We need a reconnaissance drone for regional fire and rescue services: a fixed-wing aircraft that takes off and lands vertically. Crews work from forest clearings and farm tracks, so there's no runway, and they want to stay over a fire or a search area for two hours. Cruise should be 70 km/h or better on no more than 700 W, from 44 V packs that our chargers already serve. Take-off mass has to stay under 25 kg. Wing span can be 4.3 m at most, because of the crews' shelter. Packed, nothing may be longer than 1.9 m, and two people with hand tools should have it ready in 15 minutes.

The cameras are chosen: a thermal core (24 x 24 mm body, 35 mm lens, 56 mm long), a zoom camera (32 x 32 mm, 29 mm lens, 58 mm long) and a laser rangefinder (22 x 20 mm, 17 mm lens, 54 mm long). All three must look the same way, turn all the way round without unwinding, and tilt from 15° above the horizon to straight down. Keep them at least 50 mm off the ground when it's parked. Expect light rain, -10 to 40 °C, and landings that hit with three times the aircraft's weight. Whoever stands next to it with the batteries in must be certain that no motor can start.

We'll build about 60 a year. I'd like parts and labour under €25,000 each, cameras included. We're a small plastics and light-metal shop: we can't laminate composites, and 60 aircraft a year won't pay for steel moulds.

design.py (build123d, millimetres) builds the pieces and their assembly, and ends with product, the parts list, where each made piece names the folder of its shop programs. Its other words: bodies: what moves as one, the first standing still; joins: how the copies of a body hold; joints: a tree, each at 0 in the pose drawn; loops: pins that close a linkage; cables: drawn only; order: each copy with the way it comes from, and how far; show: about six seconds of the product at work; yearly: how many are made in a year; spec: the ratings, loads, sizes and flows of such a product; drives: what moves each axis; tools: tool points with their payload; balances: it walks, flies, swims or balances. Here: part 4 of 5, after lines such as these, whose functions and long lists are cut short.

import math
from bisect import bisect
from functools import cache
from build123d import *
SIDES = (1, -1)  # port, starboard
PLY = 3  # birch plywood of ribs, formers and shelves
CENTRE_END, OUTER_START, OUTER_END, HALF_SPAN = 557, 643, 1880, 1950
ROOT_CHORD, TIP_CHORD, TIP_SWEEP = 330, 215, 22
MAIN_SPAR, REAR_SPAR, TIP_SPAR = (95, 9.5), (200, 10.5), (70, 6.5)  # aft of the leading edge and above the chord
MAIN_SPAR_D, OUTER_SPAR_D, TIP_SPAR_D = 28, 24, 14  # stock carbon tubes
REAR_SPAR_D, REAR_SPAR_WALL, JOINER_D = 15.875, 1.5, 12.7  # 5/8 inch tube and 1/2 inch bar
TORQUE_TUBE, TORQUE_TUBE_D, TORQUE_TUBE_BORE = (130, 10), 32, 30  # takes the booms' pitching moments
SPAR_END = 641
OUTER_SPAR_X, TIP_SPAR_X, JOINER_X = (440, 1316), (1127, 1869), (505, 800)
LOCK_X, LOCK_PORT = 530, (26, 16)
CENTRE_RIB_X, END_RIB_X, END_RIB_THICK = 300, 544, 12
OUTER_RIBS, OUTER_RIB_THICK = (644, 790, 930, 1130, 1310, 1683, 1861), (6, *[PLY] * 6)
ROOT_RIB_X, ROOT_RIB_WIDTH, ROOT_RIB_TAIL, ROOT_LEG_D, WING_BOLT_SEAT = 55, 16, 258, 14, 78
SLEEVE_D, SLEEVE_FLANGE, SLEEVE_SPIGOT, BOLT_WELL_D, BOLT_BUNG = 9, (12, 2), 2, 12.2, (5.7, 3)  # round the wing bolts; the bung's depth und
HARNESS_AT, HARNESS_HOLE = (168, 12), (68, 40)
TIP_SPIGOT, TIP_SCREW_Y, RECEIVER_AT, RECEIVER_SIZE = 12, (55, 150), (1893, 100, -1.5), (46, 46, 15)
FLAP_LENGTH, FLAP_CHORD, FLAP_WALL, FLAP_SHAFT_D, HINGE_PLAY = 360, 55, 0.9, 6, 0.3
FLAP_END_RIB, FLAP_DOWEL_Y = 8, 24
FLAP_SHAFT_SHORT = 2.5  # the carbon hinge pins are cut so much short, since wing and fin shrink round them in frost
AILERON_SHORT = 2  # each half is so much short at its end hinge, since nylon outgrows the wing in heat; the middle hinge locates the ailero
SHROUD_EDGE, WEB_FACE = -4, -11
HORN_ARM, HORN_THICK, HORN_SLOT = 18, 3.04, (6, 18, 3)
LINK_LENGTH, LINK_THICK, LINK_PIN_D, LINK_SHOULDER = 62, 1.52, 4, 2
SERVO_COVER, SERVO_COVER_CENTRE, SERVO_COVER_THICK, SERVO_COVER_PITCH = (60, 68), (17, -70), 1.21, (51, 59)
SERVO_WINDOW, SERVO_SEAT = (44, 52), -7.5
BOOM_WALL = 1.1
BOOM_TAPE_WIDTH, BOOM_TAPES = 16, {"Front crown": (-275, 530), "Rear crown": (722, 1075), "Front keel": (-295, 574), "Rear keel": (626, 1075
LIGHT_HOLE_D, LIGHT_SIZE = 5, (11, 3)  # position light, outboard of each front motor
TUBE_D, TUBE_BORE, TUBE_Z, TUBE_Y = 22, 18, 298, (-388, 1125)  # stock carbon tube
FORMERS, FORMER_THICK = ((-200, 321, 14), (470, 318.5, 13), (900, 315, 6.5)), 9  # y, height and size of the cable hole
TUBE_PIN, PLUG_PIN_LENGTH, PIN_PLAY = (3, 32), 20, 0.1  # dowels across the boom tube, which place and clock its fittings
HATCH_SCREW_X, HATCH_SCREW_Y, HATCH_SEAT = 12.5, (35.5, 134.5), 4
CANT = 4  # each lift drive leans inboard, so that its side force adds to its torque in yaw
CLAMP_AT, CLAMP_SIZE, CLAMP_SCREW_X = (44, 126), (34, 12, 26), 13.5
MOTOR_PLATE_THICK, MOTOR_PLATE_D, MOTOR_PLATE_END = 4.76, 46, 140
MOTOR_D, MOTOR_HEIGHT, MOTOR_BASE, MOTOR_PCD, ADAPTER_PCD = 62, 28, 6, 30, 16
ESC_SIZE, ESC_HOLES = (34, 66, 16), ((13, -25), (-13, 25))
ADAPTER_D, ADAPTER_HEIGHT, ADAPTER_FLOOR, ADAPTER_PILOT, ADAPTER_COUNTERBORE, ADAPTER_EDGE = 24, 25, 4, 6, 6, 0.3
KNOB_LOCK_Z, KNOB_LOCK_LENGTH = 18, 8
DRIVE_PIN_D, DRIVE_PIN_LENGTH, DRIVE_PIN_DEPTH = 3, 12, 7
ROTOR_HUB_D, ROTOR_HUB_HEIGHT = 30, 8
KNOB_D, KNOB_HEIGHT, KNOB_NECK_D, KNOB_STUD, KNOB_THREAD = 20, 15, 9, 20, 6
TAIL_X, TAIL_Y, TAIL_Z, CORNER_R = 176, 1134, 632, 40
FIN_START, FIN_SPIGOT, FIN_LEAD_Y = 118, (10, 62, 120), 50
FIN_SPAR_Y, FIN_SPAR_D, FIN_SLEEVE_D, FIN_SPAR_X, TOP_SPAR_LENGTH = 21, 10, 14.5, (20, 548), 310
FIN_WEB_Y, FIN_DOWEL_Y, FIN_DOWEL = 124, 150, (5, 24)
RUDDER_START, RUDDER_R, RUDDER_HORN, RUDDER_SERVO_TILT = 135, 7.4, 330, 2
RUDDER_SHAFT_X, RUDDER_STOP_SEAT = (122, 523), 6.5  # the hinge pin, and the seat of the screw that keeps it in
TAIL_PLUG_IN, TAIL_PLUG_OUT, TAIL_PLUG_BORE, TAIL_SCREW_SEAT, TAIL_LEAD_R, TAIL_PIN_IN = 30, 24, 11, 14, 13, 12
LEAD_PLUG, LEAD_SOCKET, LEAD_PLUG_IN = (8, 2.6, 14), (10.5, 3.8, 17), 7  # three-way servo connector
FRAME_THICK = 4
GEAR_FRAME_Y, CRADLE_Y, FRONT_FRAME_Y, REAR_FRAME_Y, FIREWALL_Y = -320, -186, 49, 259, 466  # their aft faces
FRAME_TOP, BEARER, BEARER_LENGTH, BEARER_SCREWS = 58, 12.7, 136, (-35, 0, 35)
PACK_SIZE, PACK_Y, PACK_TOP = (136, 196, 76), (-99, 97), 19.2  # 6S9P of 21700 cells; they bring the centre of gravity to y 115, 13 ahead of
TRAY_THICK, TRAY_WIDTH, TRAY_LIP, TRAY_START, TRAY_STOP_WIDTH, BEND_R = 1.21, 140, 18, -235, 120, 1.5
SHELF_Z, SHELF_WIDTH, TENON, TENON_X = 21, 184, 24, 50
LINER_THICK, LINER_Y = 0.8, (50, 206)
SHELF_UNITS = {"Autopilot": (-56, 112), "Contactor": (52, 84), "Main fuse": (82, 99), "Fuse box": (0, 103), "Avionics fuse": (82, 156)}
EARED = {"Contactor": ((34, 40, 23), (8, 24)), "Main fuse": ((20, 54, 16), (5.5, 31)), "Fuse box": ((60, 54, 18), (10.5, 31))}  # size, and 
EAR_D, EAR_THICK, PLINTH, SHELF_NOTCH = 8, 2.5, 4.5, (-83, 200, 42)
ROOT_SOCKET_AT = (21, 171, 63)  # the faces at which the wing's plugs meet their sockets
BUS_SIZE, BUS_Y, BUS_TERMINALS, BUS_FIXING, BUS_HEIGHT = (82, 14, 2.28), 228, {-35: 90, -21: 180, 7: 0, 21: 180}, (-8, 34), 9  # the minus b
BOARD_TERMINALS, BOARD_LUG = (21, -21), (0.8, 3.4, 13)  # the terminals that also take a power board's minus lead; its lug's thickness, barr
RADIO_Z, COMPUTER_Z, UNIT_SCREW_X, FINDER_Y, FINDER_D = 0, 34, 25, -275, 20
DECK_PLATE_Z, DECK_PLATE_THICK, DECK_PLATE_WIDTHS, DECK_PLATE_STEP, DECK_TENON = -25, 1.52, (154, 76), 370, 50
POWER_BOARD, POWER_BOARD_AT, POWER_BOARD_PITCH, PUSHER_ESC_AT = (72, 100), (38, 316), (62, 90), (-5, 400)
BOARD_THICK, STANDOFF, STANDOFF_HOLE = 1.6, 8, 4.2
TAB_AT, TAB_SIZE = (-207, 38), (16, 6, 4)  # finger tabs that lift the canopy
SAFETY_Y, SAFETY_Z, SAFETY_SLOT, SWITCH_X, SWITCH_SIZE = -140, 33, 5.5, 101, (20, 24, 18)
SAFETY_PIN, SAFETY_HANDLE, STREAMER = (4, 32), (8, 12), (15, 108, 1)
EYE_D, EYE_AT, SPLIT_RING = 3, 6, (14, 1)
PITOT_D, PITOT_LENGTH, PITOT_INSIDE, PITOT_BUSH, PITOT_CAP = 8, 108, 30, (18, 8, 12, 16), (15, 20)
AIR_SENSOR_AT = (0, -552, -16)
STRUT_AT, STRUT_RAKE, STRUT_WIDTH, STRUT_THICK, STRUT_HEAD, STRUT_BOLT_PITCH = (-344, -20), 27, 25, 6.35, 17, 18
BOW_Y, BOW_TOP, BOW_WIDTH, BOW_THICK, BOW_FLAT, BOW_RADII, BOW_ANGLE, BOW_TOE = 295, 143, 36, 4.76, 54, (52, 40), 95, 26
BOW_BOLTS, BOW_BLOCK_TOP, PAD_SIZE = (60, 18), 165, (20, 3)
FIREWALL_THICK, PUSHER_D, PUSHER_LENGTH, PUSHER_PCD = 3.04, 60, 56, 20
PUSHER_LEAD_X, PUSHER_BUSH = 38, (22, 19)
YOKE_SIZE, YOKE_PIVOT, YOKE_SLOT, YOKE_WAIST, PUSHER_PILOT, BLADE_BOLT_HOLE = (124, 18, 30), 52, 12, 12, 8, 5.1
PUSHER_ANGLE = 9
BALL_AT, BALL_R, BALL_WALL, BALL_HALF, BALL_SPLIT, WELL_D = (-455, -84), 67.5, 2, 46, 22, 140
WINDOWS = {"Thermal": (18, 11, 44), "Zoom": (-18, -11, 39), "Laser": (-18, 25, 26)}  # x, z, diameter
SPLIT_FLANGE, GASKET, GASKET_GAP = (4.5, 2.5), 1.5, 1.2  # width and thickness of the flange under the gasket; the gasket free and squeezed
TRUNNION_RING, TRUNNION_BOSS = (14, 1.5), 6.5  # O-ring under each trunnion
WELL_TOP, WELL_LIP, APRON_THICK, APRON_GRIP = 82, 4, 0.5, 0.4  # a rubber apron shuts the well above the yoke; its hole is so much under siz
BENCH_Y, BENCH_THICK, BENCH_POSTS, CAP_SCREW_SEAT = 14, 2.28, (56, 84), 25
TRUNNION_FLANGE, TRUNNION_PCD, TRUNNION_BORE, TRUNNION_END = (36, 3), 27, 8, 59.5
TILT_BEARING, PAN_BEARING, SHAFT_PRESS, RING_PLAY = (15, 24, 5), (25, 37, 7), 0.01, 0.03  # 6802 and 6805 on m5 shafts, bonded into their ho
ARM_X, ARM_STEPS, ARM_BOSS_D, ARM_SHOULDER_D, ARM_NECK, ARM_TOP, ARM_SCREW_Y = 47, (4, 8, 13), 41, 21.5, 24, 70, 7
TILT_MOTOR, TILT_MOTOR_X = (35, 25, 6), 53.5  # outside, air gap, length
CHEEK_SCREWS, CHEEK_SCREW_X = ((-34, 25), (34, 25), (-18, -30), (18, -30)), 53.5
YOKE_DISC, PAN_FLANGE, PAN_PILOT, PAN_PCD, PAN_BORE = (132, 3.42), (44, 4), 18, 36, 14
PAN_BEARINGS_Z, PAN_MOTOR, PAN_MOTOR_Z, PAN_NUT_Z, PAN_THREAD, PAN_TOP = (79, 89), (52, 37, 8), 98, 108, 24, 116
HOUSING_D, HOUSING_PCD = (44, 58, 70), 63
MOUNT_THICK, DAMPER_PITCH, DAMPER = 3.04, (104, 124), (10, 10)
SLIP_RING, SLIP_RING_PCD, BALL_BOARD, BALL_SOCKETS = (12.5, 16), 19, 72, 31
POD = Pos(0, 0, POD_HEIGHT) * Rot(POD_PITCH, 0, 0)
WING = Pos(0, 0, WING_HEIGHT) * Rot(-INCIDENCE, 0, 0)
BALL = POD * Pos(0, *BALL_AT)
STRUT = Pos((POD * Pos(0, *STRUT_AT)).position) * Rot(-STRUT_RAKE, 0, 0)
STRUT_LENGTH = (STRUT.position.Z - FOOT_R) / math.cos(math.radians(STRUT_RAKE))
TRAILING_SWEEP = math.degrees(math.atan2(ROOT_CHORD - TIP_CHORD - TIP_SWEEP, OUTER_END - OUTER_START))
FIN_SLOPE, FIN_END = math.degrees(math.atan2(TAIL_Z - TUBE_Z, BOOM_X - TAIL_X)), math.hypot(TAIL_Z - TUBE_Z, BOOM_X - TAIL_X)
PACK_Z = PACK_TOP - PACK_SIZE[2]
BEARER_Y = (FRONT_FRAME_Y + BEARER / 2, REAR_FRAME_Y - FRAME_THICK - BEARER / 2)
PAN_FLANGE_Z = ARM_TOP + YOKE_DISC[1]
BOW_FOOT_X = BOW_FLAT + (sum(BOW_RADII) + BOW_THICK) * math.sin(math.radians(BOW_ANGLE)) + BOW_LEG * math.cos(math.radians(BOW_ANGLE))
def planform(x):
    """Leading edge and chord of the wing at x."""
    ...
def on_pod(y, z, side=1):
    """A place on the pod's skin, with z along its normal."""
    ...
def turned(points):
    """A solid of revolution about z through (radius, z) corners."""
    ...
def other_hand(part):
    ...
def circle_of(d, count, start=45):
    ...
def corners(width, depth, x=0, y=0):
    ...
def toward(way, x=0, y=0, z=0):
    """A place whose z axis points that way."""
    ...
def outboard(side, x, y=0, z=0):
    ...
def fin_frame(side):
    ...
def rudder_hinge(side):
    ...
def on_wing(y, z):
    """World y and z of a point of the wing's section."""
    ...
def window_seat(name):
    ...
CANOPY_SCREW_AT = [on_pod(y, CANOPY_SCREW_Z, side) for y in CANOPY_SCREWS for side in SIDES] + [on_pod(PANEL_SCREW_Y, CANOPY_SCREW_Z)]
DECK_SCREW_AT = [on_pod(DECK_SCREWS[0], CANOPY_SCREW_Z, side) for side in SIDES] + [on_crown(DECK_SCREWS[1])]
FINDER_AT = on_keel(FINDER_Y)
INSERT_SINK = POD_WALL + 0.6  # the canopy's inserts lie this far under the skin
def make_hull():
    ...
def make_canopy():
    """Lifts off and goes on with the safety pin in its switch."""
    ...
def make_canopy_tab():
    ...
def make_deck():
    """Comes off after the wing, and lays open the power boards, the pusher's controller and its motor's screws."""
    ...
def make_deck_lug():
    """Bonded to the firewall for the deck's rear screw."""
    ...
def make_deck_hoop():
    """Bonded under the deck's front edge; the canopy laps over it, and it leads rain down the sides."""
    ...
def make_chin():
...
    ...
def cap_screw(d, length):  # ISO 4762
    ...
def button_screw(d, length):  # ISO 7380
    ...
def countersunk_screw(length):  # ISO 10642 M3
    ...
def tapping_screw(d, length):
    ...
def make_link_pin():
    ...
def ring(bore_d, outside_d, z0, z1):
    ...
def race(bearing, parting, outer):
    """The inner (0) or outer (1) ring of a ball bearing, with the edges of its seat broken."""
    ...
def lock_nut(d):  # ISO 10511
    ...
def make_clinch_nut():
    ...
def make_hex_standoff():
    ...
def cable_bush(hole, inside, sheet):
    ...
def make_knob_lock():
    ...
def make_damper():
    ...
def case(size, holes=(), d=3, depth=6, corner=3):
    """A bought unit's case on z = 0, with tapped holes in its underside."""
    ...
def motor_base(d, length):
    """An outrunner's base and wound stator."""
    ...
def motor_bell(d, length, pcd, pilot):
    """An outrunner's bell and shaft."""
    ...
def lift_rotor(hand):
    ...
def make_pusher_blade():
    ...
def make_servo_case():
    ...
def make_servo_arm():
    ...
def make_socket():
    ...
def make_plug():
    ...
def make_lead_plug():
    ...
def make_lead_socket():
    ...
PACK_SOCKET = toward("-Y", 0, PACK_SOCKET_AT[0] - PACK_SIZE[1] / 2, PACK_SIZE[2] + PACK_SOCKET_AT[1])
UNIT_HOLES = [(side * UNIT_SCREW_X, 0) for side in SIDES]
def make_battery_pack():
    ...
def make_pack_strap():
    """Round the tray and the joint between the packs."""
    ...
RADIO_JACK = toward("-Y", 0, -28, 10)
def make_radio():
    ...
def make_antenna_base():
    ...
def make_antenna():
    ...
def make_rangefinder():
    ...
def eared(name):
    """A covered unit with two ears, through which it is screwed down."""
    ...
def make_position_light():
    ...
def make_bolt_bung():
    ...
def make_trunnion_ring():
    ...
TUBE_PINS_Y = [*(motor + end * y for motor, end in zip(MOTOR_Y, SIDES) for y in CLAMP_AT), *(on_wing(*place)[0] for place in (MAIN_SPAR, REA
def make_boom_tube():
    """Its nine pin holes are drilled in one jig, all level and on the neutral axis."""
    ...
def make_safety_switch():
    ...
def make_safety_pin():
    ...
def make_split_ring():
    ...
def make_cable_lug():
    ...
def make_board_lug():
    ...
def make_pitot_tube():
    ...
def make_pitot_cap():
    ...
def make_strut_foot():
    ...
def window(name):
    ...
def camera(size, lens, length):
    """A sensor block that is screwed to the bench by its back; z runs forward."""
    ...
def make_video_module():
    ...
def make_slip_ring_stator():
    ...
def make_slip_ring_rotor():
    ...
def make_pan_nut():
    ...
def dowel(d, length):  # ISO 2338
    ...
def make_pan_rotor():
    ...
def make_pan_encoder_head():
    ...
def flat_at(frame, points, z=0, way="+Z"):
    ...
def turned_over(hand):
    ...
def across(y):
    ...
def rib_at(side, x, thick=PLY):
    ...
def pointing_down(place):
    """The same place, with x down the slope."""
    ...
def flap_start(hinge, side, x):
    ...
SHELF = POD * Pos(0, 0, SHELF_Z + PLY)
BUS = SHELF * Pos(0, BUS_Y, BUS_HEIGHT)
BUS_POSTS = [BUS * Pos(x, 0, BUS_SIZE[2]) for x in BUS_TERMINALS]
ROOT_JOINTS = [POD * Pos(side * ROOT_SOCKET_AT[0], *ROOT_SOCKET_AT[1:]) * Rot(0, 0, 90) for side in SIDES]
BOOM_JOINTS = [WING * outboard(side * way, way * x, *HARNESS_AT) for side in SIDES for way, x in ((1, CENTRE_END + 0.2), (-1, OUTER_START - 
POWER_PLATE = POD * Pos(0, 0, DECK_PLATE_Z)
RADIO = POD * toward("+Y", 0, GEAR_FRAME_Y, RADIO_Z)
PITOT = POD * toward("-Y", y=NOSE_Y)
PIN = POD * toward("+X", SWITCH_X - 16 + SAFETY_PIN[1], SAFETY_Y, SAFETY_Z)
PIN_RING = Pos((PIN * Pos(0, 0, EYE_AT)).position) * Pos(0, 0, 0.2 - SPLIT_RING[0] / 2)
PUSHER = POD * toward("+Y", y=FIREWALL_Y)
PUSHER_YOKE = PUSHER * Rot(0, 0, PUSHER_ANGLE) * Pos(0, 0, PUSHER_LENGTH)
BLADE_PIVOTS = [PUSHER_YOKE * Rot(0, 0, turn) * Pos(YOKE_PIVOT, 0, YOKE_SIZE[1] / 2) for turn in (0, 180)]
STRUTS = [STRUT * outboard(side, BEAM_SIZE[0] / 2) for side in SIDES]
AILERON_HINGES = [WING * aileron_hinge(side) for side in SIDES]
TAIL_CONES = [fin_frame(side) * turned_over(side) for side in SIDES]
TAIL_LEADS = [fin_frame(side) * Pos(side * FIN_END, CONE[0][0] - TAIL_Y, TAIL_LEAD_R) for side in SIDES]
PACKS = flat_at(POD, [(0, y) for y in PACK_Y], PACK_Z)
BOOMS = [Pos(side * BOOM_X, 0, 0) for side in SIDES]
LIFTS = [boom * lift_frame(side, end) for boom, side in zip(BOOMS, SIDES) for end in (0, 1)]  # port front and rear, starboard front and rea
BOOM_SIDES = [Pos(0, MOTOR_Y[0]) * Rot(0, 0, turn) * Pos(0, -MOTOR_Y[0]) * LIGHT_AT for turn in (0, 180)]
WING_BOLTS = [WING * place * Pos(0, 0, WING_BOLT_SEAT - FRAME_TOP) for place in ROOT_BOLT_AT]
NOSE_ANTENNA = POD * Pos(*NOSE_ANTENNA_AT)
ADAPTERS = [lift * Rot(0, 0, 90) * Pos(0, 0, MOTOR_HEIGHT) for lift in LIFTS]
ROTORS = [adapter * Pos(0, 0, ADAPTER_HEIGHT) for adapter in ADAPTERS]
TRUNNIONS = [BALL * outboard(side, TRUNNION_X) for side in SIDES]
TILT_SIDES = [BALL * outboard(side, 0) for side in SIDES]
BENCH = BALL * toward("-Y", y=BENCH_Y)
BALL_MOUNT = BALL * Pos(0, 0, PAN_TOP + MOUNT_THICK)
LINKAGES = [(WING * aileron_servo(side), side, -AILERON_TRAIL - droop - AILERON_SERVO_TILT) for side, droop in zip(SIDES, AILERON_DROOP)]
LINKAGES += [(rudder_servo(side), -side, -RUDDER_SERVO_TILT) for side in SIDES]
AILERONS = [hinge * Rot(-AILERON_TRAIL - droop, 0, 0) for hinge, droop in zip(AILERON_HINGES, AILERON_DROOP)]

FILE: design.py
EYES = [[servo * Pos(0, y, 0) * Rot(lean, 0, 0) * Pos(0, 0, -HORN_ARM) * Rot(-lean, 0, 0) for y in (-LINK_LENGTH, 0)] for servo, _, lean in LINKAGES]
COVER_FACE = SERVO_SEAT - SERVO_COVER_THICK
FLAP_STARTS = [(a + b - FLAP_LENGTH) / 2 for a, b in zip(HINGES, HINGES[1:])]

AT = {
    **{name: [POD] for name in ("Hull", "Chin", "Canopy", "Deck", "Deck lug", "Deck hoop", "Side panel", "Port rail", "Starboard rail", "Firewall collar")},
    "Canopy tab": [POD * pointing_down(on_pod(*TAB_AT, side)) * Pos(0, 0, 0.05) for side in SIDES],
    "Canopy insert": [POD * place * Pos(0, 0, -INSERT_SINK) for place in CANOPY_SCREW_AT],
    "Canopy screw": [POD * place for place in CANOPY_SCREW_AT],
    "Deck insert": [POD * place * Pos(0, 0, -INSERT_SINK) for place in DECK_SCREW_AT],
    "Deck screw": [POD * place for place in DECK_SCREW_AT],
    "Gear frame": [across(GEAR_FRAME_Y)], "Cradle": [across(CRADLE_Y)], "Front frame": [across(FRONT_FRAME_Y)], "Rear frame": [across(REAR_FRAME_Y)], "Firewall": [across(FIREWALL_Y)],
    "Wing bearer": [POD * Pos(0, y, FRAME_TOP - BEARER / 2) for y in BEARER_Y],
    "Bearer screw": [POD * toward(way, x, y, FRAME_TOP - BEARER / 2) for way, y in (("-Y", FRONT_FRAME_Y - FRAME_THICK), ("+Y", REAR_FRAME_Y)) for x in BEARER_SCREWS],
    "Avionics shelf": [SHELF * Pos(0, 0, -PLY)],
    "Bus base": [SHELF],
    "Bus insert": flat_at(SHELF, SHELF_SCREWS, PLINTH),
    "Shelf screw": flat_at(SHELF, SHELF_SCREWS, PLINTH + EAR_THICK),
    **{name: [SHELF * Pos(*spot, PLINTH) for spot in EARED_AT[name]] for name in EARED},
    "Avionics fuse": [SHELF * Pos(*SHELF_UNITS["Avionics fuse"])],
    "Autopilot pad": [SHELF * Pos(*SHELF_UNITS["Autopilot"])],
    "Autopilot": [SHELF * Pos(*SHELF_UNITS["Autopilot"], 3)],
    "Pack liner": [POD * Pos(0, sum(LINER_Y) / 2, SHELF_Z - LINER_THICK)],
    "Bus bar": [BUS],
    "Bus screw": flat_at(BUS, [(x, 0) for x in BUS_FIXING], BUS_SIZE[2]),
    "Cable lug": [post * Rot(0, 0, turn) for post, turn in zip(BUS_POSTS, BUS_TERMINALS.values())],
    "Board lug": flat_at(BUS, [(x, 0) for x in BOARD_TERMINALS], BUS_SIZE[2] + 1),
    "Terminal screw": [post * Pos(0, 0, 1 + BOARD_LUG[0] * (x in BOARD_TERMINALS)) for post, x in zip(BUS_POSTS, BUS_TERMINALS)],
    "Terminal nut": [post * toward("-Z", z=-BUS_SIZE[2]) for post in BUS_POSTS],
    "Harness socket": ROOT_JOINTS + BOOM_JOINTS,
    "Harness plug": ROOT_JOINTS + BOOM_JOINTS,
    "Battery tray": [POD * Pos(0, 0, TRAY_BOTTOM)],
    "Tray nut": flat_at(POD, RETAINER_HOLES, TRAY_BOTTOM, "-Z"),
    "Battery pack": PACKS, "Pack plug": [pack * PACK_SOCKET for pack in PACKS], "Pack strap": [POD * Pos(0, sum(PACK_Y) / 2, 0)],
    "Pack retainer": [POD * Pos(0, RETAINER_Y, PACK_Z)],
    "Retainer screw": flat_at(POD, RETAINER_HOLES, PACK_Z + TRAY_THICK),
    "Power plate": [POWER_PLATE],
    "Board standoff": flat_at(POWER_PLATE, POWER_BOARD_HOLES),
    "Power board": flat_at(POWER_PLATE, POWER_BOARDS, STANDOFF),
    "Board screw": flat_at(POWER_PLATE, POWER_BOARD_HOLES, STANDOFF + BOARD_THICK) + flat_at(BALL_MOUNT, circle_of(HOUSING_PCD, 4), STANDOFF + BOARD_THICK),
    "Satellite receiver": [WING * Pos(side * RECEIVER_AT[0], *RECEIVER_AT[1:]) for side in SIDES],
    "Radio": [RADIO],
    "Antenna": [RADIO * RADIO_JACK, NOSE_ANTENNA * Pos(0, 0, 9)], "Antenna base": [NOSE_ANTENNA],
    "Mission computer": [POD * toward("-Y", 0, GEAR_FRAME_Y - FRAME_THICK, COMPUTER_Z)],
    "Unit screw": [POD * toward(way, side * UNIT_SCREW_X, y, z) for way, y, z in (("+Y", GEAR_FRAME_Y, COMPUTER_Z), ("-Y", GEAR_FRAME_Y - FRAME_THICK, RADIO_Z)) for side in SIDES],
    "Rangefinder": [POD * FINDER_AT],
    "Airspeed sensor": [POD * Pos(*AIR_SENSOR_AT)],
    "Pitot bush": [PITOT], "Pitot tube": [PITOT], "Pitot cap": [PITOT * Pos(0, 0, PITOT_LENGTH + 4 - PITOT_CAP[1])],
    "Safety switch": [POD * toward("+X", SWITCH_X, SAFETY_Y, SAFETY_Z)],
    "Safety pin": [PIN], "Split ring": [PIN_RING * toward("+X")],
    "Streamer": [PIN_RING * toward("-Y", 0, STREAMER[2] / 2, -SPLIT_RING[0] / 2 - 0.08)],
    # landing gear
    "Gear beam": [STRUT], "Front strut": STRUTS,
    "Strut screw": [strut * Pos(0, end * STRUT_BOLT_PITCH / 2, STRUT_THICK) for strut in STRUTS for end in SIDES],
    "Strut foot": [strut * Pos(0, -STRUT_LENGTH, 0) for strut in STRUTS],
    "Rear bow": [Pos(0, BOW_Y, BOW_TOP)], "Bow pad": [Pos()], "Bow block": [Pos()],
    "Bow screw": flat_at(Pos(0, BOW_Y), corners(*BOW_BOLTS), BOW_TOP - BOW_THICK, "-Z"),
    "Bow nut": flat_at(Pos(0, BOW_Y), corners(*BOW_BOLTS), BOW_BLOCK_TOP),
    "Bow foot": [Pos(side * (BOW_FOOT_X + BOW_TOE / 2), BOW_Y, PAD_SIZE[1]) for side in SIDES],
    # pusher
    "Pusher stator": [PUSHER], "Pusher bell": [PUSHER * Rot(0, 0, PUSHER_ANGLE)], "Tail ring": [PUSHER], "Pusher yoke": [PUSHER_YOKE],
    "Firewall bush": [POD * toward("-Y", PUSHER_LEAD_X, FIREWALL_Y - FIREWALL_THICK)],
    "Collar insert": [POD * toward("+Y", x, FIREWALL_Y - FIREWALL_THICK, z) for x, z in COLLAR_SCREWS],
    "Firewall screw": [POD * toward("+Y", x, FIREWALL_Y, z) for x, z in COLLAR_SCREWS + STAY_SCREWS],
    "Firewall stay": [POD * toward("+Y", x, REAR_FRAME_Y, z) for x, z in STAY_SCREWS],
    "Stay screw": [POD * toward("-Y", x, BEARER_Y[1] - BEARER / 2, z) for x, z in STAY_SCREWS],
    "Ring screw": flat_at(PUSHER, [(x, -y) for x, y in RING_POSTS], RING_SCREW_SEAT),
    "Yoke screw": flat_at(PUSHER_YOKE, circle_of(PUSHER_PCD, 4), YOKE_SIZE[1]),
    "Pusher blade": [pivot * Rot(180, 0, 0) for pivot in BLADE_PIVOTS],
    "Blade bolt": [pivot * toward("-Y", y=-YOKE_SIZE[2] / 2) for pivot in BLADE_PIVOTS],
    "Blade nut": [pivot * toward("+Y", y=YOKE_SIZE[2] / 2) for pivot in BLADE_PIVOTS],
    # wing
    **{name: [WING] for name in ("Centre upper skin", "Centre lower skin", "Port upper skin", "Port lower skin", "Starboard upper skin", "Starboard lower skin", "Port wing tip", "Starboard wing tip")},
    "Main spar": [WING * toward("+X", -SPAR_END, *MAIN_SPAR)], "Rear spar": [WING * Pos(0, *REAR_SPAR)],
    "Root rib": [WING * Pos(side * ROOT_RIB_X, 0, 0) for side in SIDES],
    "Torque tube": [WING * toward("+X", -END_RIB_X - END_RIB_THICK, *TORQUE_TUBE)],
    "Centre rib": [rib_at(side, CENTRE_RIB_X) for side in SIDES],
    "End rib": [rib_at(side, END_RIB_X, END_RIB_THICK) for side in SIDES],
    **{name: [WING] for name in ("Centre nose tape", "Port nose tape", "Starboard nose tape", "Port centre core", "Starboard centre core", "Port wing core", "Starboard wing core")},
    "Centre edge strip": [WING * Pos(0, ROOT_CHORD)],
    **{f"{name} edge strip": [WING * Pos(side * x, sum(planform(x))) * Rot(0, 0, -side * TRAILING_SWEEP) for side in SIDES] for name in ("Inner", "Outer") for x in [sum(STRIPS[name]) / 2]},
    "Plug bridge": [POD * Pos(0, *ROOT_SOCKET_AT[1:])],
    "Tip screw": [WING * place for place in TIP_SCREW_AT],
    "Wing bolt": WING_BOLTS, "Bolt sleeve": WING_BOLTS,
    "Bolt bung": [WING * place * Pos(0, 0, top - BOLT_BUNG[0]) for place, top in zip(ROOT_BOLT_AT, WING_TOP * 2)],
    "Outer spar": [WING * outboard(side, OUTER_SPAR_X[0], *MAIN_SPAR) for side in SIDES],
    "Tip spar": [WING * outboard(side, TIP_SPAR_X[0], *TIP_SPAR) for side in SIDES],
    "Wing joiner": [WING * outboard(side, JOINER_X[0], *REAR_SPAR) for side in SIDES],
    "Lock screw": [WING * toward("-Z", side * LOCK_X, REAR_SPAR[0], REAR_SPAR[1] - REAR_SPAR_D / 2) for side in SIDES],
    **{f"Outer rib {letter}": [rib_at(side, x, thick) for side in SIDES] for letter, x, thick in zip("ABCDEFG", OUTER_RIBS, OUTER_RIB_THICK)},
    "Aileron web": [hinge * Pos(0, WEB_FACE - PLY / 2, 0) * Rot(0, 0, 90 - 90 * side) * toward("-Y") for hinge, side in zip(AILERON_HINGES, SIDES)],
    "Aileron hinge": [hinge * Pos(side * x, 0, 0) for hinge, side in zip(AILERON_HINGES, SIDES) for x in HINGES],
    "Aileron shaft": [hinge * outboard(side, AILERON_SHAFT[0]) for hinge, side in zip(AILERON_HINGES, SIDES)],
    "Aileron dowel": [aileron * outboard(side, HINGES[1] - FIN_DOWEL[1] / 2, FLAP_DOWEL_Y) for aileron, side in zip(AILERONS, SIDES)],
    "Inner aileron": [flap_start(aileron, side, FLAP_STARTS[0] + AILERON_SHORT) for aileron, side in zip(AILERONS, SIDES)],
    "Outer aileron": [flap_start(aileron, side, FLAP_STARTS[1]) for aileron, side in zip(AILERONS, SIDES)],
    # servos and linkages
    "Servo frame": [servo * Pos(0, 0, SERVO_SEAT + SERVO_FRAME_THICK / 2) * turned_over(hand) for servo, hand, _ in LINKAGES[:2]],
    "Servo cover": [servo * Pos(0, 0, SERVO_SEAT - SERVO_COVER_THICK / 2) * turned_over(hand) for servo, hand, _ in LINKAGES],
    "Servo case": [servo * turned_over(hand) for servo, hand, _ in LINKAGES],
    "Servo arm": [servo * Pos(0, -LINK_LENGTH, 0) * Rot(lean, 0, 0) * Rot(0, 0, 90 - 90 * hand) for servo, hand, lean in LINKAGES],
    "Servo screw": [servo * toward("-Z", hand * x, y, COVER_FACE) for servo, hand, _ in LINKAGES for x, y in SERVO_SCREWS],
    "Cover screw": [servo * toward("-Z", hand * x, y, COVER_FACE) for servo, hand, _ in LINKAGES for x, y in COVER_SCREWS],
    "Control horn": [servo * Rot(lean, 0, 0) * toward("+X") for servo, _, lean in LINKAGES],
    "Push link": [eyes[0] * outboard(-hand, (HORN_THICK + LINK_SHOULDER) / 2, LINK_LENGTH / 2) for eyes, (_, hand, _) in zip(EYES, LINKAGES)],
    "Link pin": [eye * outboard(-hand, HORN_THICK / 2 + LINK_SHOULDER) for eyes, (_, hand, _) in zip(EYES, LINKAGES) for eye in eyes],
    # booms and lift drives
    **dict.fromkeys(("Boom shell right", "Boom shell left", *(f"{name} tape" for name in BOOM_TAPES)), BOOMS),
    **{f"{hand} {end} hatch": [boom] for hand, boom in zip(("Port", "Starboard"), BOOMS) for end in ("front", "rear")},
    "Position light": [boom * place * Pos(0, 0, 0.1) for boom, place in zip(BOOMS, BOOM_SIDES)], "Light blank": [boom * place for boom, place in zip(BOOMS, BOOM_SIDES[::-1])],
    "Hatch screw": [place for lift in LIFTS for place in flat_at(lift, HATCH_SCREWS, HATCH_SEAT)],
    "Boom tube": [boom * toward("+Y", 0, TUBE_Y[0], TUBE_Z) for boom in BOOMS],
    **{name: [boom * toward("-Y", y=row[0]) for boom in BOOMS] for name, row in zip(("Front former", "Middle former", "Rear former"), FORMERS)},
    "Front saddle": [boom * Pos(0, *on_wing(*MAIN_SPAR)) for boom in BOOMS],
    "Rear saddle": [boom * Pos(0, *on_wing(*REAR_SPAR)) * Rot(0, 0, 180) for boom in BOOMS],
    "Tail plug": [cone * toward("+Y", FIN_END, TUBE_Y[1] - TAIL_Y) for cone in TAIL_CONES],
    "Plug carrier": [boom * Pos(0, *on_wing(*HARNESS_AT)) for boom in BOOMS],
    "Socket former": [fin_frame(side) * toward("+Y", side * FIN_END, -TAIL_Y) for side in SIDES],
    "Tube clamp": [boom * Pos(0, y, TUBE_Z) * Rot(0, -side * CANT, 0) * Rot(0, 0, 90 - 90 * side) * toward("-Y") for boom, side in zip(BOOMS, SIDES) for y in TUBE_PINS_Y[:4]],
    "Tube pin": [boom * toward("+X", -TUBE_PIN[1] / 2, y, TUBE_Z) for boom in BOOMS for y in TUBE_PINS_Y],
    "Plug pin": [boom * toward("+X", -PLUG_PIN_LENGTH / 2, TUBE_Y[1] - TAIL_PIN_IN, TUBE_Z) for boom in BOOMS],
    "Motor plate": [lift * Pos(0, 0, -MOTOR_PLATE_THICK) for lift in LIFTS],
    "Clamp screw": [place for lift in LIFTS for place in flat_at(lift, CLAMP_SCREWS)],
    "Lift stator": LIFTS, "Lift bell": LIFTS,
    "Motor screw": [place for motor, t in (*((lift, MOTOR_PLATE_THICK) for lift in LIFTS), (PUSHER, FIREWALL_THICK)) for place in flat_at(motor, circle_of(MOTOR_PCD, 4), -t, "-Z")],
    "Speed controller": [lift * Pos(0, sum(CLAMP_AT) / 2, 0) for lift in LIFTS] + [POWER_PLATE * Pos(*PUSHER_ESC_AT, DECK_PLATE_THICK) * Rot(0, 0, 90)],
    "Controller screw": [place for lift in LIFTS for place in flat_at(lift, ESC_SCREWS, -MOTOR_PLATE_THICK, "-Z")],
    "Plate screw": flat_at(POWER_PLATE, PUSHER_ESC_HOLES, 0, "-Z"),
    "Rotor adapter": ADAPTERS,
    "Adapter screw": [place for adapter in ADAPTERS for place in flat_at(adapter, circle_of(ADAPTER_PCD, 4), ADAPTER_FLOOR)],
    "Drive pin": [place for rotor in ROTORS for place in flat_at(rotor, DRIVE_PINS, -DRIVE_PIN_DEPTH)],
    "Anticlockwise rotor": ROTORS[::3], "Clockwise rotor": ROTORS[1:3],
    "Rotor knob": [rotor * Pos(0, 0, ROTOR_HUB_HEIGHT) for rotor in ROTORS],
    "Knob lock": [adapter * KNOB_LOCK_AT * Pos(0, 0, KNOB_LOCK_LENGTH - (ADAPTER_D - KNOB_THREAD) / 2) for adapter in ADAPTERS],
    # tail
    **{name: [Pos()] for name in ("Port tail top", "Starboard tail top")},
    "Port fin": [fin_frame(1)], "Starboard fin": [fin_frame(-1)], "Tail cone": TAIL_CONES,
    "Top spar": [toward("+X", -TOP_SPAR_LENGTH / 2, TAIL_Y + FIN_SPAR_Y, TAIL_Z)],
    "Fin spar": [fin_frame(side) * outboard(side, FIN_SPAR_X[0], FIN_SPAR_Y) for side in SIDES],
    "Tail dowel": [toward("+X", -FIN_DOWEL[1] / 2, TAIL_Y + FIN_DOWEL_Y, TAIL_Z)] + [fin_frame(side) * outboard(side, FIN_START - FIN_DOWEL[1] / 2, FIN_DOWEL_Y) for side in SIDES],
    "Ruddervator": [flap_start(rudder_hinge(side), side, RUDDER_START) for side in SIDES],
    "Ruddervator shaft": [rudder_hinge(side) * outboard(side, RUDDER_SHAFT_X[0]) for side in SIDES],
    "Shaft stop": [cone * RUDDER_STOP_AT * toward("-Z" if side > 0 else "+Z", z=-side * RUDDER_STOP_SEAT) for cone, side in zip(TAIL_CONES, SIDES)],
    "Tail screw": [cone * TAIL_SCREW_AT * Pos(0, 0, TAIL_SCREW_SEAT) for cone in TAIL_CONES],
    "Lead plug": [lead * toward("+Y", y=-LEAD_PLUG_IN) for lead in TAIL_LEADS], "Lead socket": [lead * toward("-Y") for lead in TAIL_LEADS],
    # camera ball
    **{name: [BALL] for name in ("Ball front shell", "Pan shaft", "Pan spacer", "Pan housing", "Pan stator", "Pan rotor", "Pan encoder ring", "Pan encoder head")},
    "Ball gasket": [BALL * toward("-Y", y=BALL_SPLIT + GASKET_GAP / 2)], "Ball rear shell": [BALL * toward("+Y")], "Well apron": [BALL * Pos(0, 0, WELL_TOP)],
    "Rim screw": [BALL * place for place in RIM_SCREW_AT],
    "Trunnion ring": [trunnion * Pos(0, 0, -0.39 * TRUNNION_RING[1]) for trunnion in TRUNNIONS], "Trunnion bung": TRUNNIONS,
    **{f"{name} window": [BALL * window_seat(name)] for name in WINDOWS},
    **{f"{name} sensor": [BENCH * Pos(*WINDOWS[name][:2])] for name in WINDOWS},
    "Optical bench": [BENCH * Pos(0, 0, -BENCH_THICK)],
    "Video module": [BALL * toward("+Y", y=BENCH_Y + BENCH_THICK)],
    "Sensor screw": flat_at(BENCH, CAMERA_SCREWS, -BENCH_THICK, "-Z") + flat_at(BENCH, VIDEO_SCREWS),
    "Ball insert": [place for trunnion in TRUNNIONS for place in flat_at(trunnion, TRUNNION_SCREWS)] + [BALL * place for place in PURGE_AT],
    "Post insert": flat_at(BENCH, BENCH_HOLES, 0, "-Z") + flat_at(BALL, corners(*DAMPER_PITCH), PAN_TOP - DAMPER[1]),
    "Shell screw": flat_at(BENCH, BENCH_HOLES, BENCH_Y - CAP_SCREW_SEAT, "-Z"),
    "Purge screw": [BALL * place for place in PURGE_AT],
    "Trunnion": TRUNNIONS,
    "Trunnion screw": [place for trunnion in TRUNNIONS for place in flat_at(trunnion, TRUNNION_SCREWS, TRUNNION_FLANGE[1])],
    "Yoke arm": [place * Pos(0, 0, ARM_X) for place in TILT_SIDES],
    **{name: [place * Pos(0, 0, ARM_X + 0.5) for place in TILT_SIDES] for name in ("Tilt inner ring", "Tilt outer ring")},
    **{name: [TILT_SIDES[k] * Pos(0, 0, TILT_MOTOR_X)] for k, names in enumerate((("Tilt stator", "Tilt rotor"), ("Tilt encoder head", "Tilt encoder ring"))) for name in names},
    "Yoke cheek": [BALL, BALL * Rot(0, 0, 180)],
    "Cheek screw": [place for side in TILT_SIDES for place in flat_at(side, CHEEK_SCREWS, CHEEK_SCREW_X)],
    "Yoke disc": [BALL * Pos(0, 0, ARM_TOP)],
    "Disc screw": flat_at(BALL, circle_of(PAN_PCD, 4), ARM_TOP, "-Z") + flat_at(BALL, ARM_SCREWS, PAN_FLANGE_Z),
    **{name: [BALL * Pos(0, 0, z) for z in PAN_BEARINGS_Z] for name in ("Pan inner ring", "Pan outer ring")},
    "Pan nut": [BALL * Pos(0, 0, PAN_NUT_Z)],
    "Ball mount": [BALL * Pos(0, 0, PAN_TOP)],
    "Slip ring stator": [BALL_MOUNT], "Slip ring rotor": [BALL_MOUNT],
    "Slip ring screw": flat_at(BALL_MOUNT, circle_of(SLIP_RING_PCD, 2, 90), 2),
    "Cable bush": [BALL_MOUNT * Pos(side * PAN_LEAD_X, 0, 0) for side in SIDES],
    "Hex standoff": flat_at(BALL_MOUNT, circle_of(HOUSING_PCD, 4)),
    "Ball board": [BALL_MOUNT * Pos(0, 0, STANDOFF)],
    "Damper": flat_at(BALL, corners(*DAMPER_PITCH), PAN_TOP - DAMPER[1]),
    "Damper screw": flat_at(BALL_MOUNT, corners(*DAMPER_PITCH)),
}


def placed(name, piece):
    return [place * piece for place in AT[name]]


if __name__ == "__main__":
    assembly = Compound(children=[
        *placed("Hull", make_hull()),  # Hull
        *placed("Chin", make_chin()),  # Chin
        *placed("Canopy", make_canopy()),  # Canopy
        *placed("Canopy tab", make_canopy_tab()),  # Canopy tab
        *placed("Deck", make_deck()),  # Deck
        *placed("Deck lug", make_deck_lug()),  # Deck lug
        *placed("Deck hoop", make_deck_hoop()),  # Deck hoop
        *placed("Side panel", make_side_panel()),  # Side panel
        *placed("Port rail", make_port_rail()),  # Port rail
        *placed("Starboard rail", make_starboard_rail()),  # Starboard rail
        *placed("Gear frame", make_gear_frame()),  # Gear frame
        *placed("Cradle", make_cradle()),  # Cradle
        *placed("Front frame", make_front_frame()),  # Front frame
        *placed("Rear frame", make_rear_frame()),  # Rear frame
        *placed("Avionics shelf", make_avionics_shelf()),  # Avionics shelf
        *placed("Firewall", make_firewall()),  # Firewall
        *placed("Firewall collar", make_firewall_collar()),  # Firewall collar
        *placed("Firewall stay", make_firewall_stay()),  # Firewall stay
        *placed("Wing bearer", make_wing_bearer()),  # Wing bearer
        *placed("Battery tray", make_battery_tray()),  # Battery tray
        *placed("Pack retainer", make_pack_retainer()),  # Pack retainer
        *placed("Power plate", make_power_plate()),  # Power plate
        *placed("Bus base", make_bus_base()),  # Bus base
        *placed("Bus bar", make_bus_bar()),  # Bus bar
        *placed("Power board", make_power_board()),  # Power board
        *placed("Autopilot pad", make_autopilot_pad()),  # Autopilot pad
        *placed("Pack liner", make_pack_liner()),  # Pack liner
        *placed("Pitot bush", make_pitot_bush()),  # Pitot bush
        *placed("Streamer", make_streamer()),  # Streamer
        *placed("Gear beam", make_gear_beam()),  # Gear beam
        *placed("Front strut", make_front_strut()),  # Front strut
        *placed("Rear bow", make_rear_bow()),  # Rear bow
        *placed("Bow pad", make_bow_pad()),  # Bow pad
        *placed("Bow block", make_bow_block()),  # Bow block
        *placed("Tail ring", make_tail_ring()),  # Tail ring
        *placed("Pusher yoke", make_pusher_yoke()),  # Pusher yoke

        *placed("Centre upper skin", make_centre_upper_skin()),  # Centre upper skin
        *placed("Centre lower skin", make_centre_lower_skin()),  # Centre lower skin
        *placed("Port upper skin", make_port_upper_skin()),  # Port upper skin
        *placed("Port lower skin", make_port_lower_skin()),  # Port lower skin
        *placed("Starboard upper skin", make_starboard_upper_skin()),  # Starboard upper skin
        *placed("Starboard lower skin", make_starboard_lower_skin()),  # Starboard lower skin
        *placed("Port wing tip", make_port_wing_tip()),  # Port wing tip
        *placed("Starboard wing tip", make_starboard_wing_tip()),  # Starboard wing tip
        *placed("Rear spar", make_rear_spar()),  # Rear spar
        *placed("Wing joiner", make_wing_joiner()),  # Wing joiner
        *placed("Root rib", make_root_rib()),  # Root rib
        *placed("Bolt sleeve", make_bolt_sleeve()),  # Bolt sleeve
        *placed("Plug bridge", make_plug_bridge()),  # Plug bridge
        *placed("Centre rib", make_centre_rib()),  # Centre rib
        *placed("End rib", make_end_rib()),  # End rib
        *placed("Outer rib A", make_outer_rib_a()),  # Outer rib A
        *placed("Outer rib B", make_outer_rib_b()),  # Outer rib B
        *placed("Outer rib C", make_outer_rib_c()),  # Outer rib C
        *placed("Outer rib D", make_outer_rib_d()),  # Outer rib D
        *placed("Outer rib E", make_outer_rib_e()),  # Outer rib E
        *placed("Outer rib F", make_outer_rib_f()),  # Outer rib F
        *placed("Outer rib G", make_outer_rib_g()),  # Outer rib G
        *placed("Centre edge strip", make_centre_edge_strip()),  # Centre edge strip
        *placed("Inner edge strip", make_inner_edge_strip()),  # Inner edge strip
        *placed("Outer edge strip", make_outer_edge_strip()),  # Outer edge strip
        *placed("Aileron web", make_aileron_web()),  # Aileron web
        *placed("Aileron hinge", make_aileron_hinge()),  # Aileron hinge
        *placed("Inner aileron", make_inner_aileron()),  # Inner aileron
        *placed("Outer aileron", make_outer_aileron()),  # Outer aileron
        *placed("Servo frame", make_servo_frame()),  # Servo frame
        *placed("Servo cover", make_servo_cover()),  # Servo cover
        *placed("Control horn", make_control_horn()),  # Control horn
        *placed("Push link", make_push_link()),  # Push link
        *placed("Boom shell right", make_boom_shell_right()),  # Boom shell right
        *placed("Boom shell left", make_boom_shell_left()),  # Boom shell left
        *placed("Port front hatch", make_port_front_hatch()),  # Port front hatch
        *placed("Port rear hatch", make_port_rear_hatch()),  # Port rear hatch
        *placed("Starboard front hatch", make_starboard_front_hatch()),  # Starboard front hatch
        *placed("Starboard rear hatch", make_starboard_rear_hatch()),  # Starboard rear hatch
        *placed("Front former", make_front_former()),  # Front former
        *placed("Middle former", make_middle_former()),  # Middle former
        *placed("Rear former", make_rear_former()),  # Rear former
        *placed("Front saddle", make_front_saddle()),  # Front saddle
        *placed("Rear saddle", make_rear_saddle()),  # Rear saddle
        *placed("Plug carrier", make_plug_carrier()),  # Plug carrier
        *placed("Socket former", make_socket_former()),  # Socket former
        *placed("Tube clamp", make_tube_clamp()),  # Tube clamp
        *placed("Motor plate", make_motor_plate()),  # Motor plate
        *placed("Rotor adapter", make_rotor_adapter()),  # Rotor adapter
        *placed("Rotor knob", make_rotor_knob()),  # Rotor knob
        *placed("Tail plug", make_tail_plug()),  # Tail plug
        *placed("Port tail top", make_port_tail_top()),  # Port tail top
        *placed("Starboard tail top", make_starboard_tail_top()),  # Starboard tail top
        *placed("Port fin", make_port_fin()),  # Port fin
        *placed("Starboard fin", make_starboard_fin()),  # Starboard fin
        *placed("Tail cone", make_tail_cone()),  # Tail cone
        *placed("Ruddervator", make_ruddervator()),  # Ruddervator
        *placed("Ball front shell", make_ball_front_shell()),  # Ball front shell
        *placed("Ball rear shell", make_ball_rear_shell()),  # Ball rear shell
        *placed("Ball gasket", make_ball_gasket()),  # Ball gasket
        *placed("Optical bench", make_optical_bench()),  # Optical bench
        *placed("Trunnion", make_trunnion()),  # Trunnion
        *placed("Yoke arm", make_yoke_arm()),  # Yoke arm
        *placed("Yoke cheek", make_yoke_cheek()),  # Yoke cheek
        *placed("Yoke disc", make_yoke_disc()),  # Yoke disc
        *placed("Pan shaft", make_pan_shaft()),  # Pan shaft
        *placed("Pan spacer", make_pan_spacer()),  # Pan spacer
        *placed("Pan housing", make_pan_housing()),  # Pan housing
        *placed("Well apron", make_well_apron()),  # Well apron
        *placed("Ball mount", make_ball_mount()),  # Ball mount
        *placed("Ball board", make_ball_board()),  # Ball board
        *placed("Battery pack", make_battery_pack()),  # Battery pack
        *placed("Pack plug", make_plug()),  # Pack plug
        *placed("Pack strap", make_pack_strap()),  # Pack strap
        *placed("Contactor", eared("Contactor")),  # Contactor
        *placed("Main fuse", eared("Main fuse")),  # Main fuse
        *placed("Fuse box", eared("Fuse box")),  # Fuse box
        *placed("Avionics fuse", case((14, 34, 14))),  # Avionics fuse
        *placed("Autopilot", case((44, 90, 22))),  # Autopilot
        *placed("Satellite receiver", case(RECEIVER_SIZE, corner=20)),  # Satellite receiver
        *placed("Radio", make_radio()),  # Radio
        *placed("Antenna", make_antenna()),  # Antenna
        *placed("Antenna base", make_antenna_base()),  # Antenna base
        *placed("Position light", make_position_light()),  # Position light
        *placed("Light blank", turned([(0, -BOOM_WALL), (LIGHT_HOLE_D / 2 - 0.05, -BOOM_WALL), (LIGHT_HOLE_D / 2 - 0.05, 0), (0, 0)])),  # Light blank
        *placed("Mission computer", case((70, 44, 20), UNIT_HOLES)),  # Mission computer
        *placed("Rangefinder", make_rangefinder()),  # Rangefinder
        *placed("Airspeed sensor", case((22, 24, 10))),  # Airspeed sensor
        *placed("Pitot tube", make_pitot_tube()),  # Pitot tube
        *placed("Pitot cap", make_pitot_cap()),  # Pitot cap
        *placed("Safety switch", make_safety_switch()),  # Safety switch
        *placed("Safety pin", make_safety_pin()),  # Safety pin
        *placed("Split ring", make_split_ring()),  # Split ring
        *placed("Cable lug", make_cable_lug()),  # Cable lug
        *placed("Board lug", make_board_lug()),  # Board lug
        *placed("Harness socket", make_socket()),  # Harness socket
        *placed("Harness plug", make_plug()),  # Harness plug
        *placed("Lead plug", make_lead_plug()),  # Lead plug
        *placed("Lead socket", make_lead_socket()),  # Lead socket
        *placed("Knob lock", make_knob_lock()),  # Knob lock
        *placed("Strut foot", make_strut_foot()),  # Strut foot
        *placed("Speed controller", case(ESC_SIZE, ESC_HOLES)),  # Speed controller
        *placed("Lift stator", motor_base(MOTOR_D, MOTOR_HEIGHT)),  # Lift stator
        *placed("Lift bell", motor_bell(MOTOR_D, MOTOR_HEIGHT, ADAPTER_PCD, ADAPTER_PILOT - 0.05)),  # Lift bell
        *placed("Pusher stator", motor_base(PUSHER_D, PUSHER_LENGTH)),  # Pusher stator
        *placed("Pusher bell", motor_bell(PUSHER_D, PUSHER_LENGTH, PUSHER_PCD, PUSHER_PILOT - 0.05)),  # Pusher bell
        *placed("Anticlockwise rotor", lift_rotor(1)),  # Anticlockwise rotor
        *placed("Clockwise rotor", lift_rotor(-1)),  # Clockwise rotor
        *placed("Pusher blade", make_pusher_blade()),  # Pusher blade
        *placed("Main spar", ring(OUTER_SPAR_D + 0.05, MAIN_SPAR_D, 0, 2 * SPAR_END)),  # Main spar
        *placed("Torque tube", ring(TORQUE_TUBE_BORE, TORQUE_TUBE_D, 0, 2 * (END_RIB_X + END_RIB_THICK))),  # Torque tube
        *placed("Outer spar", ring(20, OUTER_SPAR_D - 0.05, 0, OUTER_SPAR_X[1] - OUTER_SPAR_X[0])),  # Outer spar
        *placed("Tip spar", ring(12, TIP_SPAR_D, 0, TIP_SPAR_X[1] - TIP_SPAR_X[0])),  # Tip spar
        *placed("Boom tube", make_boom_tube()),  # Boom tube
        *placed("Top spar", ring(8, FIN_SPAR_D, 0, TOP_SPAR_LENGTH)),  # Top spar
        *placed("Fin spar", ring(8, FIN_SPAR_D, 0, FIN_SPAR_X[1] - FIN_SPAR_X[0])),  # Fin spar
        *placed("Aileron shaft", ring(4, FLAP_SHAFT_D, 0, AILERON_SHAFT[1] - AILERON_SHAFT[0] - FLAP_SHAFT_SHORT)),  # Aileron shaft
        *placed("Ruddervator shaft", ring(4, FLAP_SHAFT_D, 0, RUDDER_SHAFT_X[1] - RUDDER_SHAFT_X[0] - FLAP_SHAFT_SHORT)),  # Ruddervator shaft
        *placed("Port centre core", make_port_centre_core()),  # Port centre core
        *placed("Starboard centre core", make_starboard_centre_core()),  # Starboard centre core
        *placed("Port wing core", make_port_wing_core()),  # Port wing core
        *placed("Starboard wing core", make_starboard_wing_core()),  # Starboard wing core
        *placed("Centre nose tape", nose_tape(1 - CENTRE_END, CENTRE_END - 1)),  # Centre nose tape
        *placed("Port nose tape", nose_tape(OUTER_START + 1, OUTER_END - TIP_SPIGOT - 1)),  # Port nose tape
        *placed("Starboard nose tape", other_hand(nose_tape(OUTER_START + 1, OUTER_END - TIP_SPIGOT - 1))),  # Starboard nose tape
        *placed("Front crown tape", boom_tape("Front crown")),  # Front crown tape
        *placed("Rear crown tape", boom_tape("Rear crown")),  # Rear crown tape
        *placed("Front keel tape", boom_tape("Front keel")),  # Front keel tape
        *placed("Rear keel tape", boom_tape("Rear keel")),  # Rear keel tape
        *placed("Bolt bung", make_bolt_bung()),  # Bolt bung
        *placed("Trunnion ring", make_trunnion_ring()),  # Trunnion ring
        *placed("Trunnion bung", turned([(0, 0), (TRUNNION_BORE / 2 + 0.15, 0), (TRUNNION_BORE / 2 + 0.15, 4), (TRUNNION_BORE / 2 - 0.4, 5), (0, 5)])),  # Trunnion bung
        *placed("Servo case", make_servo_case()),  # Servo case
        *placed("Servo arm", make_servo_arm()),  # Servo arm
        *placed("Link pin", make_link_pin()),  # Link pin
        *placed("Thermal window", window("Thermal")),  # Thermal window
        *placed("Zoom window", window("Zoom")),  # Zoom window
        *placed("Laser window", window("Laser")),  # Laser window
        *placed("Thermal sensor", camera((24, 24, 28), 35, 56)),  # Thermal sensor
        *placed("Zoom sensor", camera((32, 32, 44), 29, 58)),  # Zoom sensor
        *placed("Laser sensor", camera((22, 20, 44), 17, 54)),  # Laser sensor
        *placed("Video module", make_video_module()),  # Video module
        *placed("Tilt stator", ring(TILT_MOTOR[1] + 0.6, TILT_MOTOR[0], 0, TILT_MOTOR[2])),  # Tilt stator
        *placed("Tilt rotor", ring(TILT_BEARING[0] + 0.05, TILT_MOTOR[1], 0, TILT_MOTOR[2])),  # Tilt rotor
        *placed("Tilt encoder head", ring(TILT_MOTOR[1] + 0.6, TILT_MOTOR[0], 0, TILT_MOTOR[2])),  # Tilt encoder head
        *placed("Tilt encoder ring", ring(TILT_BEARING[0] + 0.05, TILT_MOTOR[1], 0, TILT_MOTOR[2])),  # Tilt encoder ring
        *placed("Pan stator", ring(PAN_MOTOR[1] + 0.6, PAN_MOTOR[0], PAN_MOTOR_Z, PAN_MOTOR_Z + PAN_MOTOR[2])),  # Pan stator
        *placed("Pan rotor", make_pan_rotor()),  # Pan rotor
        *placed("Pan encoder ring", ring(PAN_THREAD + 0.1, 40, PAN_NUT_Z - 1.5, PAN_NUT_Z)),  # Pan encoder ring
        *placed("Pan encoder head", make_pan_encoder_head()),  # Pan encoder head
        *placed("Pan nut", make_pan_nut()),  # Pan nut
        *placed("Slip ring stator", make_slip_ring_stator()),  # Slip ring stator
        *placed("Slip ring rotor", make_slip_ring_rotor()),  # Slip ring rotor
        *placed("Cable bush", cable_bush(LEAD_HOLE, 3.2, MOUNT_THICK)),  # Cable bush
        *placed("Firewall bush", cable_bush(*PUSHER_BUSH, FIREWALL_THICK)),  # Firewall bush
        *placed("Hex standoff", make_hex_standoff()),  # Hex standoff
        *placed("Damper", make_damper()),  # Damper
        *placed("Canopy insert", ring(3, 4, -4, 0)),  # Canopy insert
        *placed("Deck insert", ring(3, 4, -4, 0)),  # Deck insert
        *placed("Ball insert", ring(3, 4, -4, 0)),  # Ball insert
        *placed("Bus insert", ring(3, 4, -4, 0)),  # Bus insert
        *placed("Post insert", ring(3, 4, -6, 0)),  # Post insert
        *placed("Collar insert", ring(3, 4, -6, 0)),  # Collar insert
        *placed("Canopy screw", button_screw(3, 6)),  # Canopy screw
        *placed("Deck screw", button_screw(3, 6)),  # Deck screw
        *placed("Hatch screw", cap_screw(3, 8)),  # Hatch screw
        *placed("Bearer screw", button_screw(4, 12)),  # Bearer screw
        *placed("Shelf screw", button_screw(3, 6)),  # Shelf screw
        *placed("Bus screw", tapping_screw(2.9, 9.5)),  # Bus screw
        *placed("Terminal screw", button_screw(4, 10)),  # Terminal screw
        *placed("Terminal nut", lock_nut(4)),  # Terminal nut
        *placed("Tray nut", make_clinch_nut()),  # Tray nut
        *placed("Retainer screw", cap_screw(4, 6)),  # Retainer screw
        *placed("Board standoff", ring(3, STANDOFF_HOLE, 0, STANDOFF)),  # Board standoff
        *placed("Board screw", button_screw(3, 6)),  # Board screw
        *placed("Unit screw", button_screw(3, 8)),  # Unit screw
        *placed("Strut screw", cap_screw(5, 16)),  # Strut screw
        *placed("Bow screw", button_screw(4, 35)),  # Bow screw
        *placed("Bow nut", lock_nut(4)),  # Bow nut
        *placed("Bow foot", turned([(0, -3), (8.4, -3), (10, 0), (0, 0)])),  # Bow foot
        *placed("Ring screw", cap_screw(3, 10)),  # Ring screw
        *placed("Firewall screw", button_screw(3, 8)),  # Firewall screw
        *placed("Stay screw", cap_screw(3, 25)),  # Stay screw
        *placed("Yoke screw", cap_screw(3, 22)),  # Yoke screw
        *placed("Blade bolt", cap_screw(5, 40)),  # Blade bolt
        *placed("Blade nut", lock_nut(5)),  # Blade nut
        *placed("Wing bolt", cap_screw(5, 30)),  # Wing bolt
        *placed("Lock screw", cap_screw(4, 16)),  # Lock screw
        *placed("Servo screw", button_screw(2.5, 6)),  # Servo screw
        *placed("Cover screw", tapping_screw(2.2, 6.5)),  # Cover screw
        *placed("Tip screw", tapping_screw(2.2, 6.5)),  # Tip screw
        *placed("Shaft stop", tapping_screw(2.2, 13)),  # Shaft stop
        *placed("Rim screw", tapping_screw(2.2, 4.5)),  # Rim screw
        *placed("Clamp screw", button_screw(3, 10)),  # Clamp screw
        *placed("Motor screw", button_screw(4, 10)),  # Motor screw
        *placed("Controller screw", button_screw(3, 10)),  # Controller screw
        *placed("Plate screw", button_screw(3, 6)),  # Plate screw
        *placed("Adapter screw", cap_screw(3, 8)),  # Adapter screw
        *placed("Drive pin", dowel(DRIVE_PIN_D, DRIVE_PIN_LENGTH)),  # Drive pin
        *placed("Tail dowel", dowel(*FIN_DOWEL)),  # Tail dowel
        *placed("Aileron dowel", dowel(*FIN_DOWEL)),  # Aileron dowel
        *placed("Tube pin", dowel(*TUBE_PIN)),  # Tube pin
        *placed("Plug pin", dowel(TUBE_PIN[0], PLUG_PIN_LENGTH)),  # Plug pin
        *placed("Tail screw", button_screw(4, 20)),  # Tail screw
        *placed("Sensor screw", cap_screw(2.5, 6)),  # Sensor screw
        *placed("Shell screw", cap_screw(3, 16)),  # Shell screw
        *placed("Purge screw", button_screw(3, 4)),  # Purge screw
        *placed("Trunnion screw", countersunk_screw(8)),  # Trunnion screw
        *placed("Cheek screw", button_screw(2.5, 6)),  # Cheek screw
        *placed("Disc screw", button_screw(3, 8)),  # Disc screw
        *placed("Slip ring screw", button_screw(2.5, 5)),  # Slip ring screw
        *placed("Damper screw", button_screw(3, 8)),  # Damper screw
        *placed("Tilt inner ring", race(TILT_BEARING, 17.9, 0)),  # Tilt inner ring
        *placed("Tilt outer ring", race(TILT_BEARING, 18.3, 1)),  # Tilt outer ring
        *placed("Pan inner ring", race(PAN_BEARING, 28.8, 0)),  # Pan inner ring
        *placed("Pan outer ring", race(PAN_BEARING, 29.2, 1)),  # Pan outer ring
    ])


# ---------------------------------------------------------------- pieces
ASA, PA12, PLYWOOD, ALLOY, SHEET = "ASA", "PA12", "plywood", "aluminium 6061-T6", "aluminium 5052-H32"
GREY, PALE, BLACK, METAL = "#cfd1d2 paint", "#dcdad2 paint", "black paint", "aluminium"
NYLON, BLACK_PLASTIC, CARBON = "#e6e4dc plastic", "black plastic", "#18181a plastic"
PITCH = {2.5: 0.45, 3: 0.5, 4: 0.7, 5: 0.8, 6: 1, 24: 1}


def made(material, finish, *names):
    return {name: {"folder": name.lower().replace(" ", "_"), "material": material, "finish": finish} for name in names}


def unit(name, finish, grams, **more):
    return {"bought": name, "finish": finish, "grams": grams, **more}


def thread(d, start, end, male=False):
    return {"male": male, "d": d, "pitch": PITCH[d], "from": list(start), "to": list(end)}


def tapped(d, holes, depth, face=0):
    return [thread(d, (x, y, face), (x, y, face + depth)) for x, y in holes]


SENSOR_THREADS = tapped(2.5, [(7, 0), (-7, 0)], 6)
PIECES = {
    **made(ASA, GREY, "Hull", "Canopy", "Deck", "Centre upper skin", "Centre lower skin", "Port upper skin", "Port lower skin", "Starboard upper skin", "Starboard lower skin", "Boom shell right",
           "Boom shell left"),
    **made(PA12, GREY, "Chin", "Side panel", "Port wing tip", "Starboard wing tip", "Inner aileron", "Outer aileron", "Port tail top", "Starboard tail top", "Port fin", "Starboard fin", "Tail cone",
           "Ruddervator", "Port front hatch", "Port rear hatch", "Starboard front hatch", "Starboard rear hatch", "Canopy tab"),
    **made(ASA, "#cfd1d2 plastic", "Centre edge strip", "Inner edge strip", "Outer edge strip"),
    **made(PA12, NYLON, "Deck lug", "Deck hoop", "Port rail", "Starboard rail", "Bus base", "Bow block", "Firewall collar", "Root rib", "Plug bridge", "Aileron hinge", "Servo frame",
           "Plug carrier", "Socket former"),
    **made(PLYWOOD, "plywood", "Gear frame", "Cradle", "Front frame", "Rear frame", "Avionics shelf", "Centre rib", "End rib", "Outer rib A", "Outer rib B", "Outer rib C", "Outer rib D",
           "Outer rib E", "Outer rib F", "Outer rib G", "Aileron web", "Front former", "Middle former", "Rear former"),
    **made(ALLOY, METAL, "Firewall", "Wing bearer", "Gear beam", "Pusher yoke", "Rear spar", "Wing joiner", "Control horn", "Front saddle", "Rear saddle", "Tube clamp", "Motor plate", "Rotor adapter",
           "Tail plug", "Optical bench", "Trunnion", "Yoke arm", "Yoke disc", "Pan shaft", "Pan spacer", "Pan housing", "Ball mount", "Firewall stay", "Bolt sleeve"),
    **made(ALLOY, PALE, "Ball rear shell"),
    **made("silicone", "#55585c rubber", "Ball gasket"),
    **made("rubber EPDM", "black rubber", "Well apron"),
    **made(SHEET, METAL, "Battery tray", "Pack retainer", "Power plate"),
    **made("copper", "tin", "Bus bar"),
    **made("FR4", "green plastic", "Power board", "Ball board"),
    **made("foam", "black foam", "Autopilot pad"),
    **made("PET", BLACK_PLASTIC, "Pack liner"),
    **made(ALLOY, "#c8501e paint", "Pitot bush"),
    **made("fabric", "#d9822b fabric", "Streamer"),
    **made(ALLOY, GREY, "Front strut"),
    **made("aluminium 7075-T6", GREY, "Rear bow"),
    **made(PA12, BLACK, "Bow pad", "Tail ring"),
    **made(SHEET, GREY, "Servo cover"),
    **made("stainless steel 304", "stainless steel", "Push link"),
    **made("stainless steel 303", "stainless steel", "Rotor knob"),
    **made(PA12, PALE, "Ball front shell", "Yoke cheek"),
    "Battery pack": unit("lithium-ion battery pack 6S9P 21.6 V 40 Ah, with protection board, thermistor and socket", "#24303c plastic", 3950),
    "Pack plug": unit("keyed anti-spark plug, 2 x 150 A, 300 A peak", "#d8b020 plastic", 18),
    "Pack strap": unit("hook-and-loop strap 20 x 500", "black fabric", 9, material="fabric"),
    "Contactor": unit("sealed DC contactor 60 V 200 A with precharge and terminal cover, coil 12 V 3 W", BLACK_PLASTIC, 110),
    "Main fuse": unit("MIDI fuse 150 A 58 V in its covered holder", BLACK_PLASTIC, 35),
    "Fuse box": unit("covered three-way fuse box with common feed, MIDI fuses 80 A, 60 A and 80 A, 58 V", BLACK_PLASTIC, 90),
    "Avionics fuse": unit("two blade fuses 7.5 A 58 V in a covered holder", BLACK_PLASTIC, 14),
    "Autopilot": unit("autopilot 5 V 3 W with inertial sensors, barometer and two supply inputs", "#d06a1e plastic", 75),
    "Satellite receiver": unit("GNSS receiver with antenna and compass, CAN bus, 5 V 0.5 W", BLACK_PLASTIC, 40),
    "Radio": unit("data link radio 2.4 GHz, 12 V 8 W", "aluminium", 95, threads=tapped(3, UNIT_HOLES, 6) + [thread(6, (0, -28, 10), (0, -22, 10))]),
    "Antenna": unit("rod antenna 2.4 GHz", BLACK_PLASTIC, 10, threads=[thread(6, (0, 0, 0), (0, 0, -5), True)]),
    "Antenna base": unit("antenna base with coaxial lead", BLACK_PLASTIC, 5, threads=[thread(6, (0, 0, 9), (0, 0, 3))]),
    "Position light": unit("LED position light 5 V 0.3 W, for a 5 mm hole", "clear", 1),
    "Light blank": unit("flush blanking plug for a 5 mm hole", "#cfd1d2 plastic", 0.1),
    "Mission computer": unit("mission computer 12 V 10 W in a finned case", "aluminium", 120, threads=tapped(3, UNIT_HOLES, 6)),
    "Rangefinder": unit("laser altimeter 5 V 0.6 W", BLACK_PLASTIC, 20),
    "Airspeed sensor": unit("differential pressure airspeed sensor 5 V", BLACK_PLASTIC, 8),
    "Pitot tube": unit("pitot-static tube 8 mm", "stainless steel", 18),
    "Pitot cap": unit("rubber protective cap for 8 mm tube", "#c8501e rubber", 3, material="rubber"),
    "Safety switch": unit("pull-pin safety switch 12 V 2 A, with detent and pin 4 x 32", BLACK_PLASTIC, 14),
    "Safety pin": unit("pull-pin safety switch 12 V 2 A, with detent and pin 4 x 32", "stainless steel", 7),
    "Split ring": unit("split ring 14 x 1", "stainless steel", 0.3),
    "Cable lug": unit("ring lug M4 for 6 to 13 mm2", "tin", 3, material="copper"),
    "Board lug": unit("ring lug M4 for 0.5 to 1.5 mm2", "tin", 0.6, material="copper"),
    "Harness socket": unit("blind-mate hybrid socket with floating contacts, 2 x 90 A, 130 A peak, and 15 pins of 5 A", "#d8b020 plastic", 12),
    "Harness plug": unit("blind-mate hybrid plug, 2 x 90 A, 130 A peak, and 15 pins of 5 A", "#d8b020 plastic", 12),
    "Lead plug": unit("three-way servo plug, 5 A", BLACK_PLASTIC, 0.6),
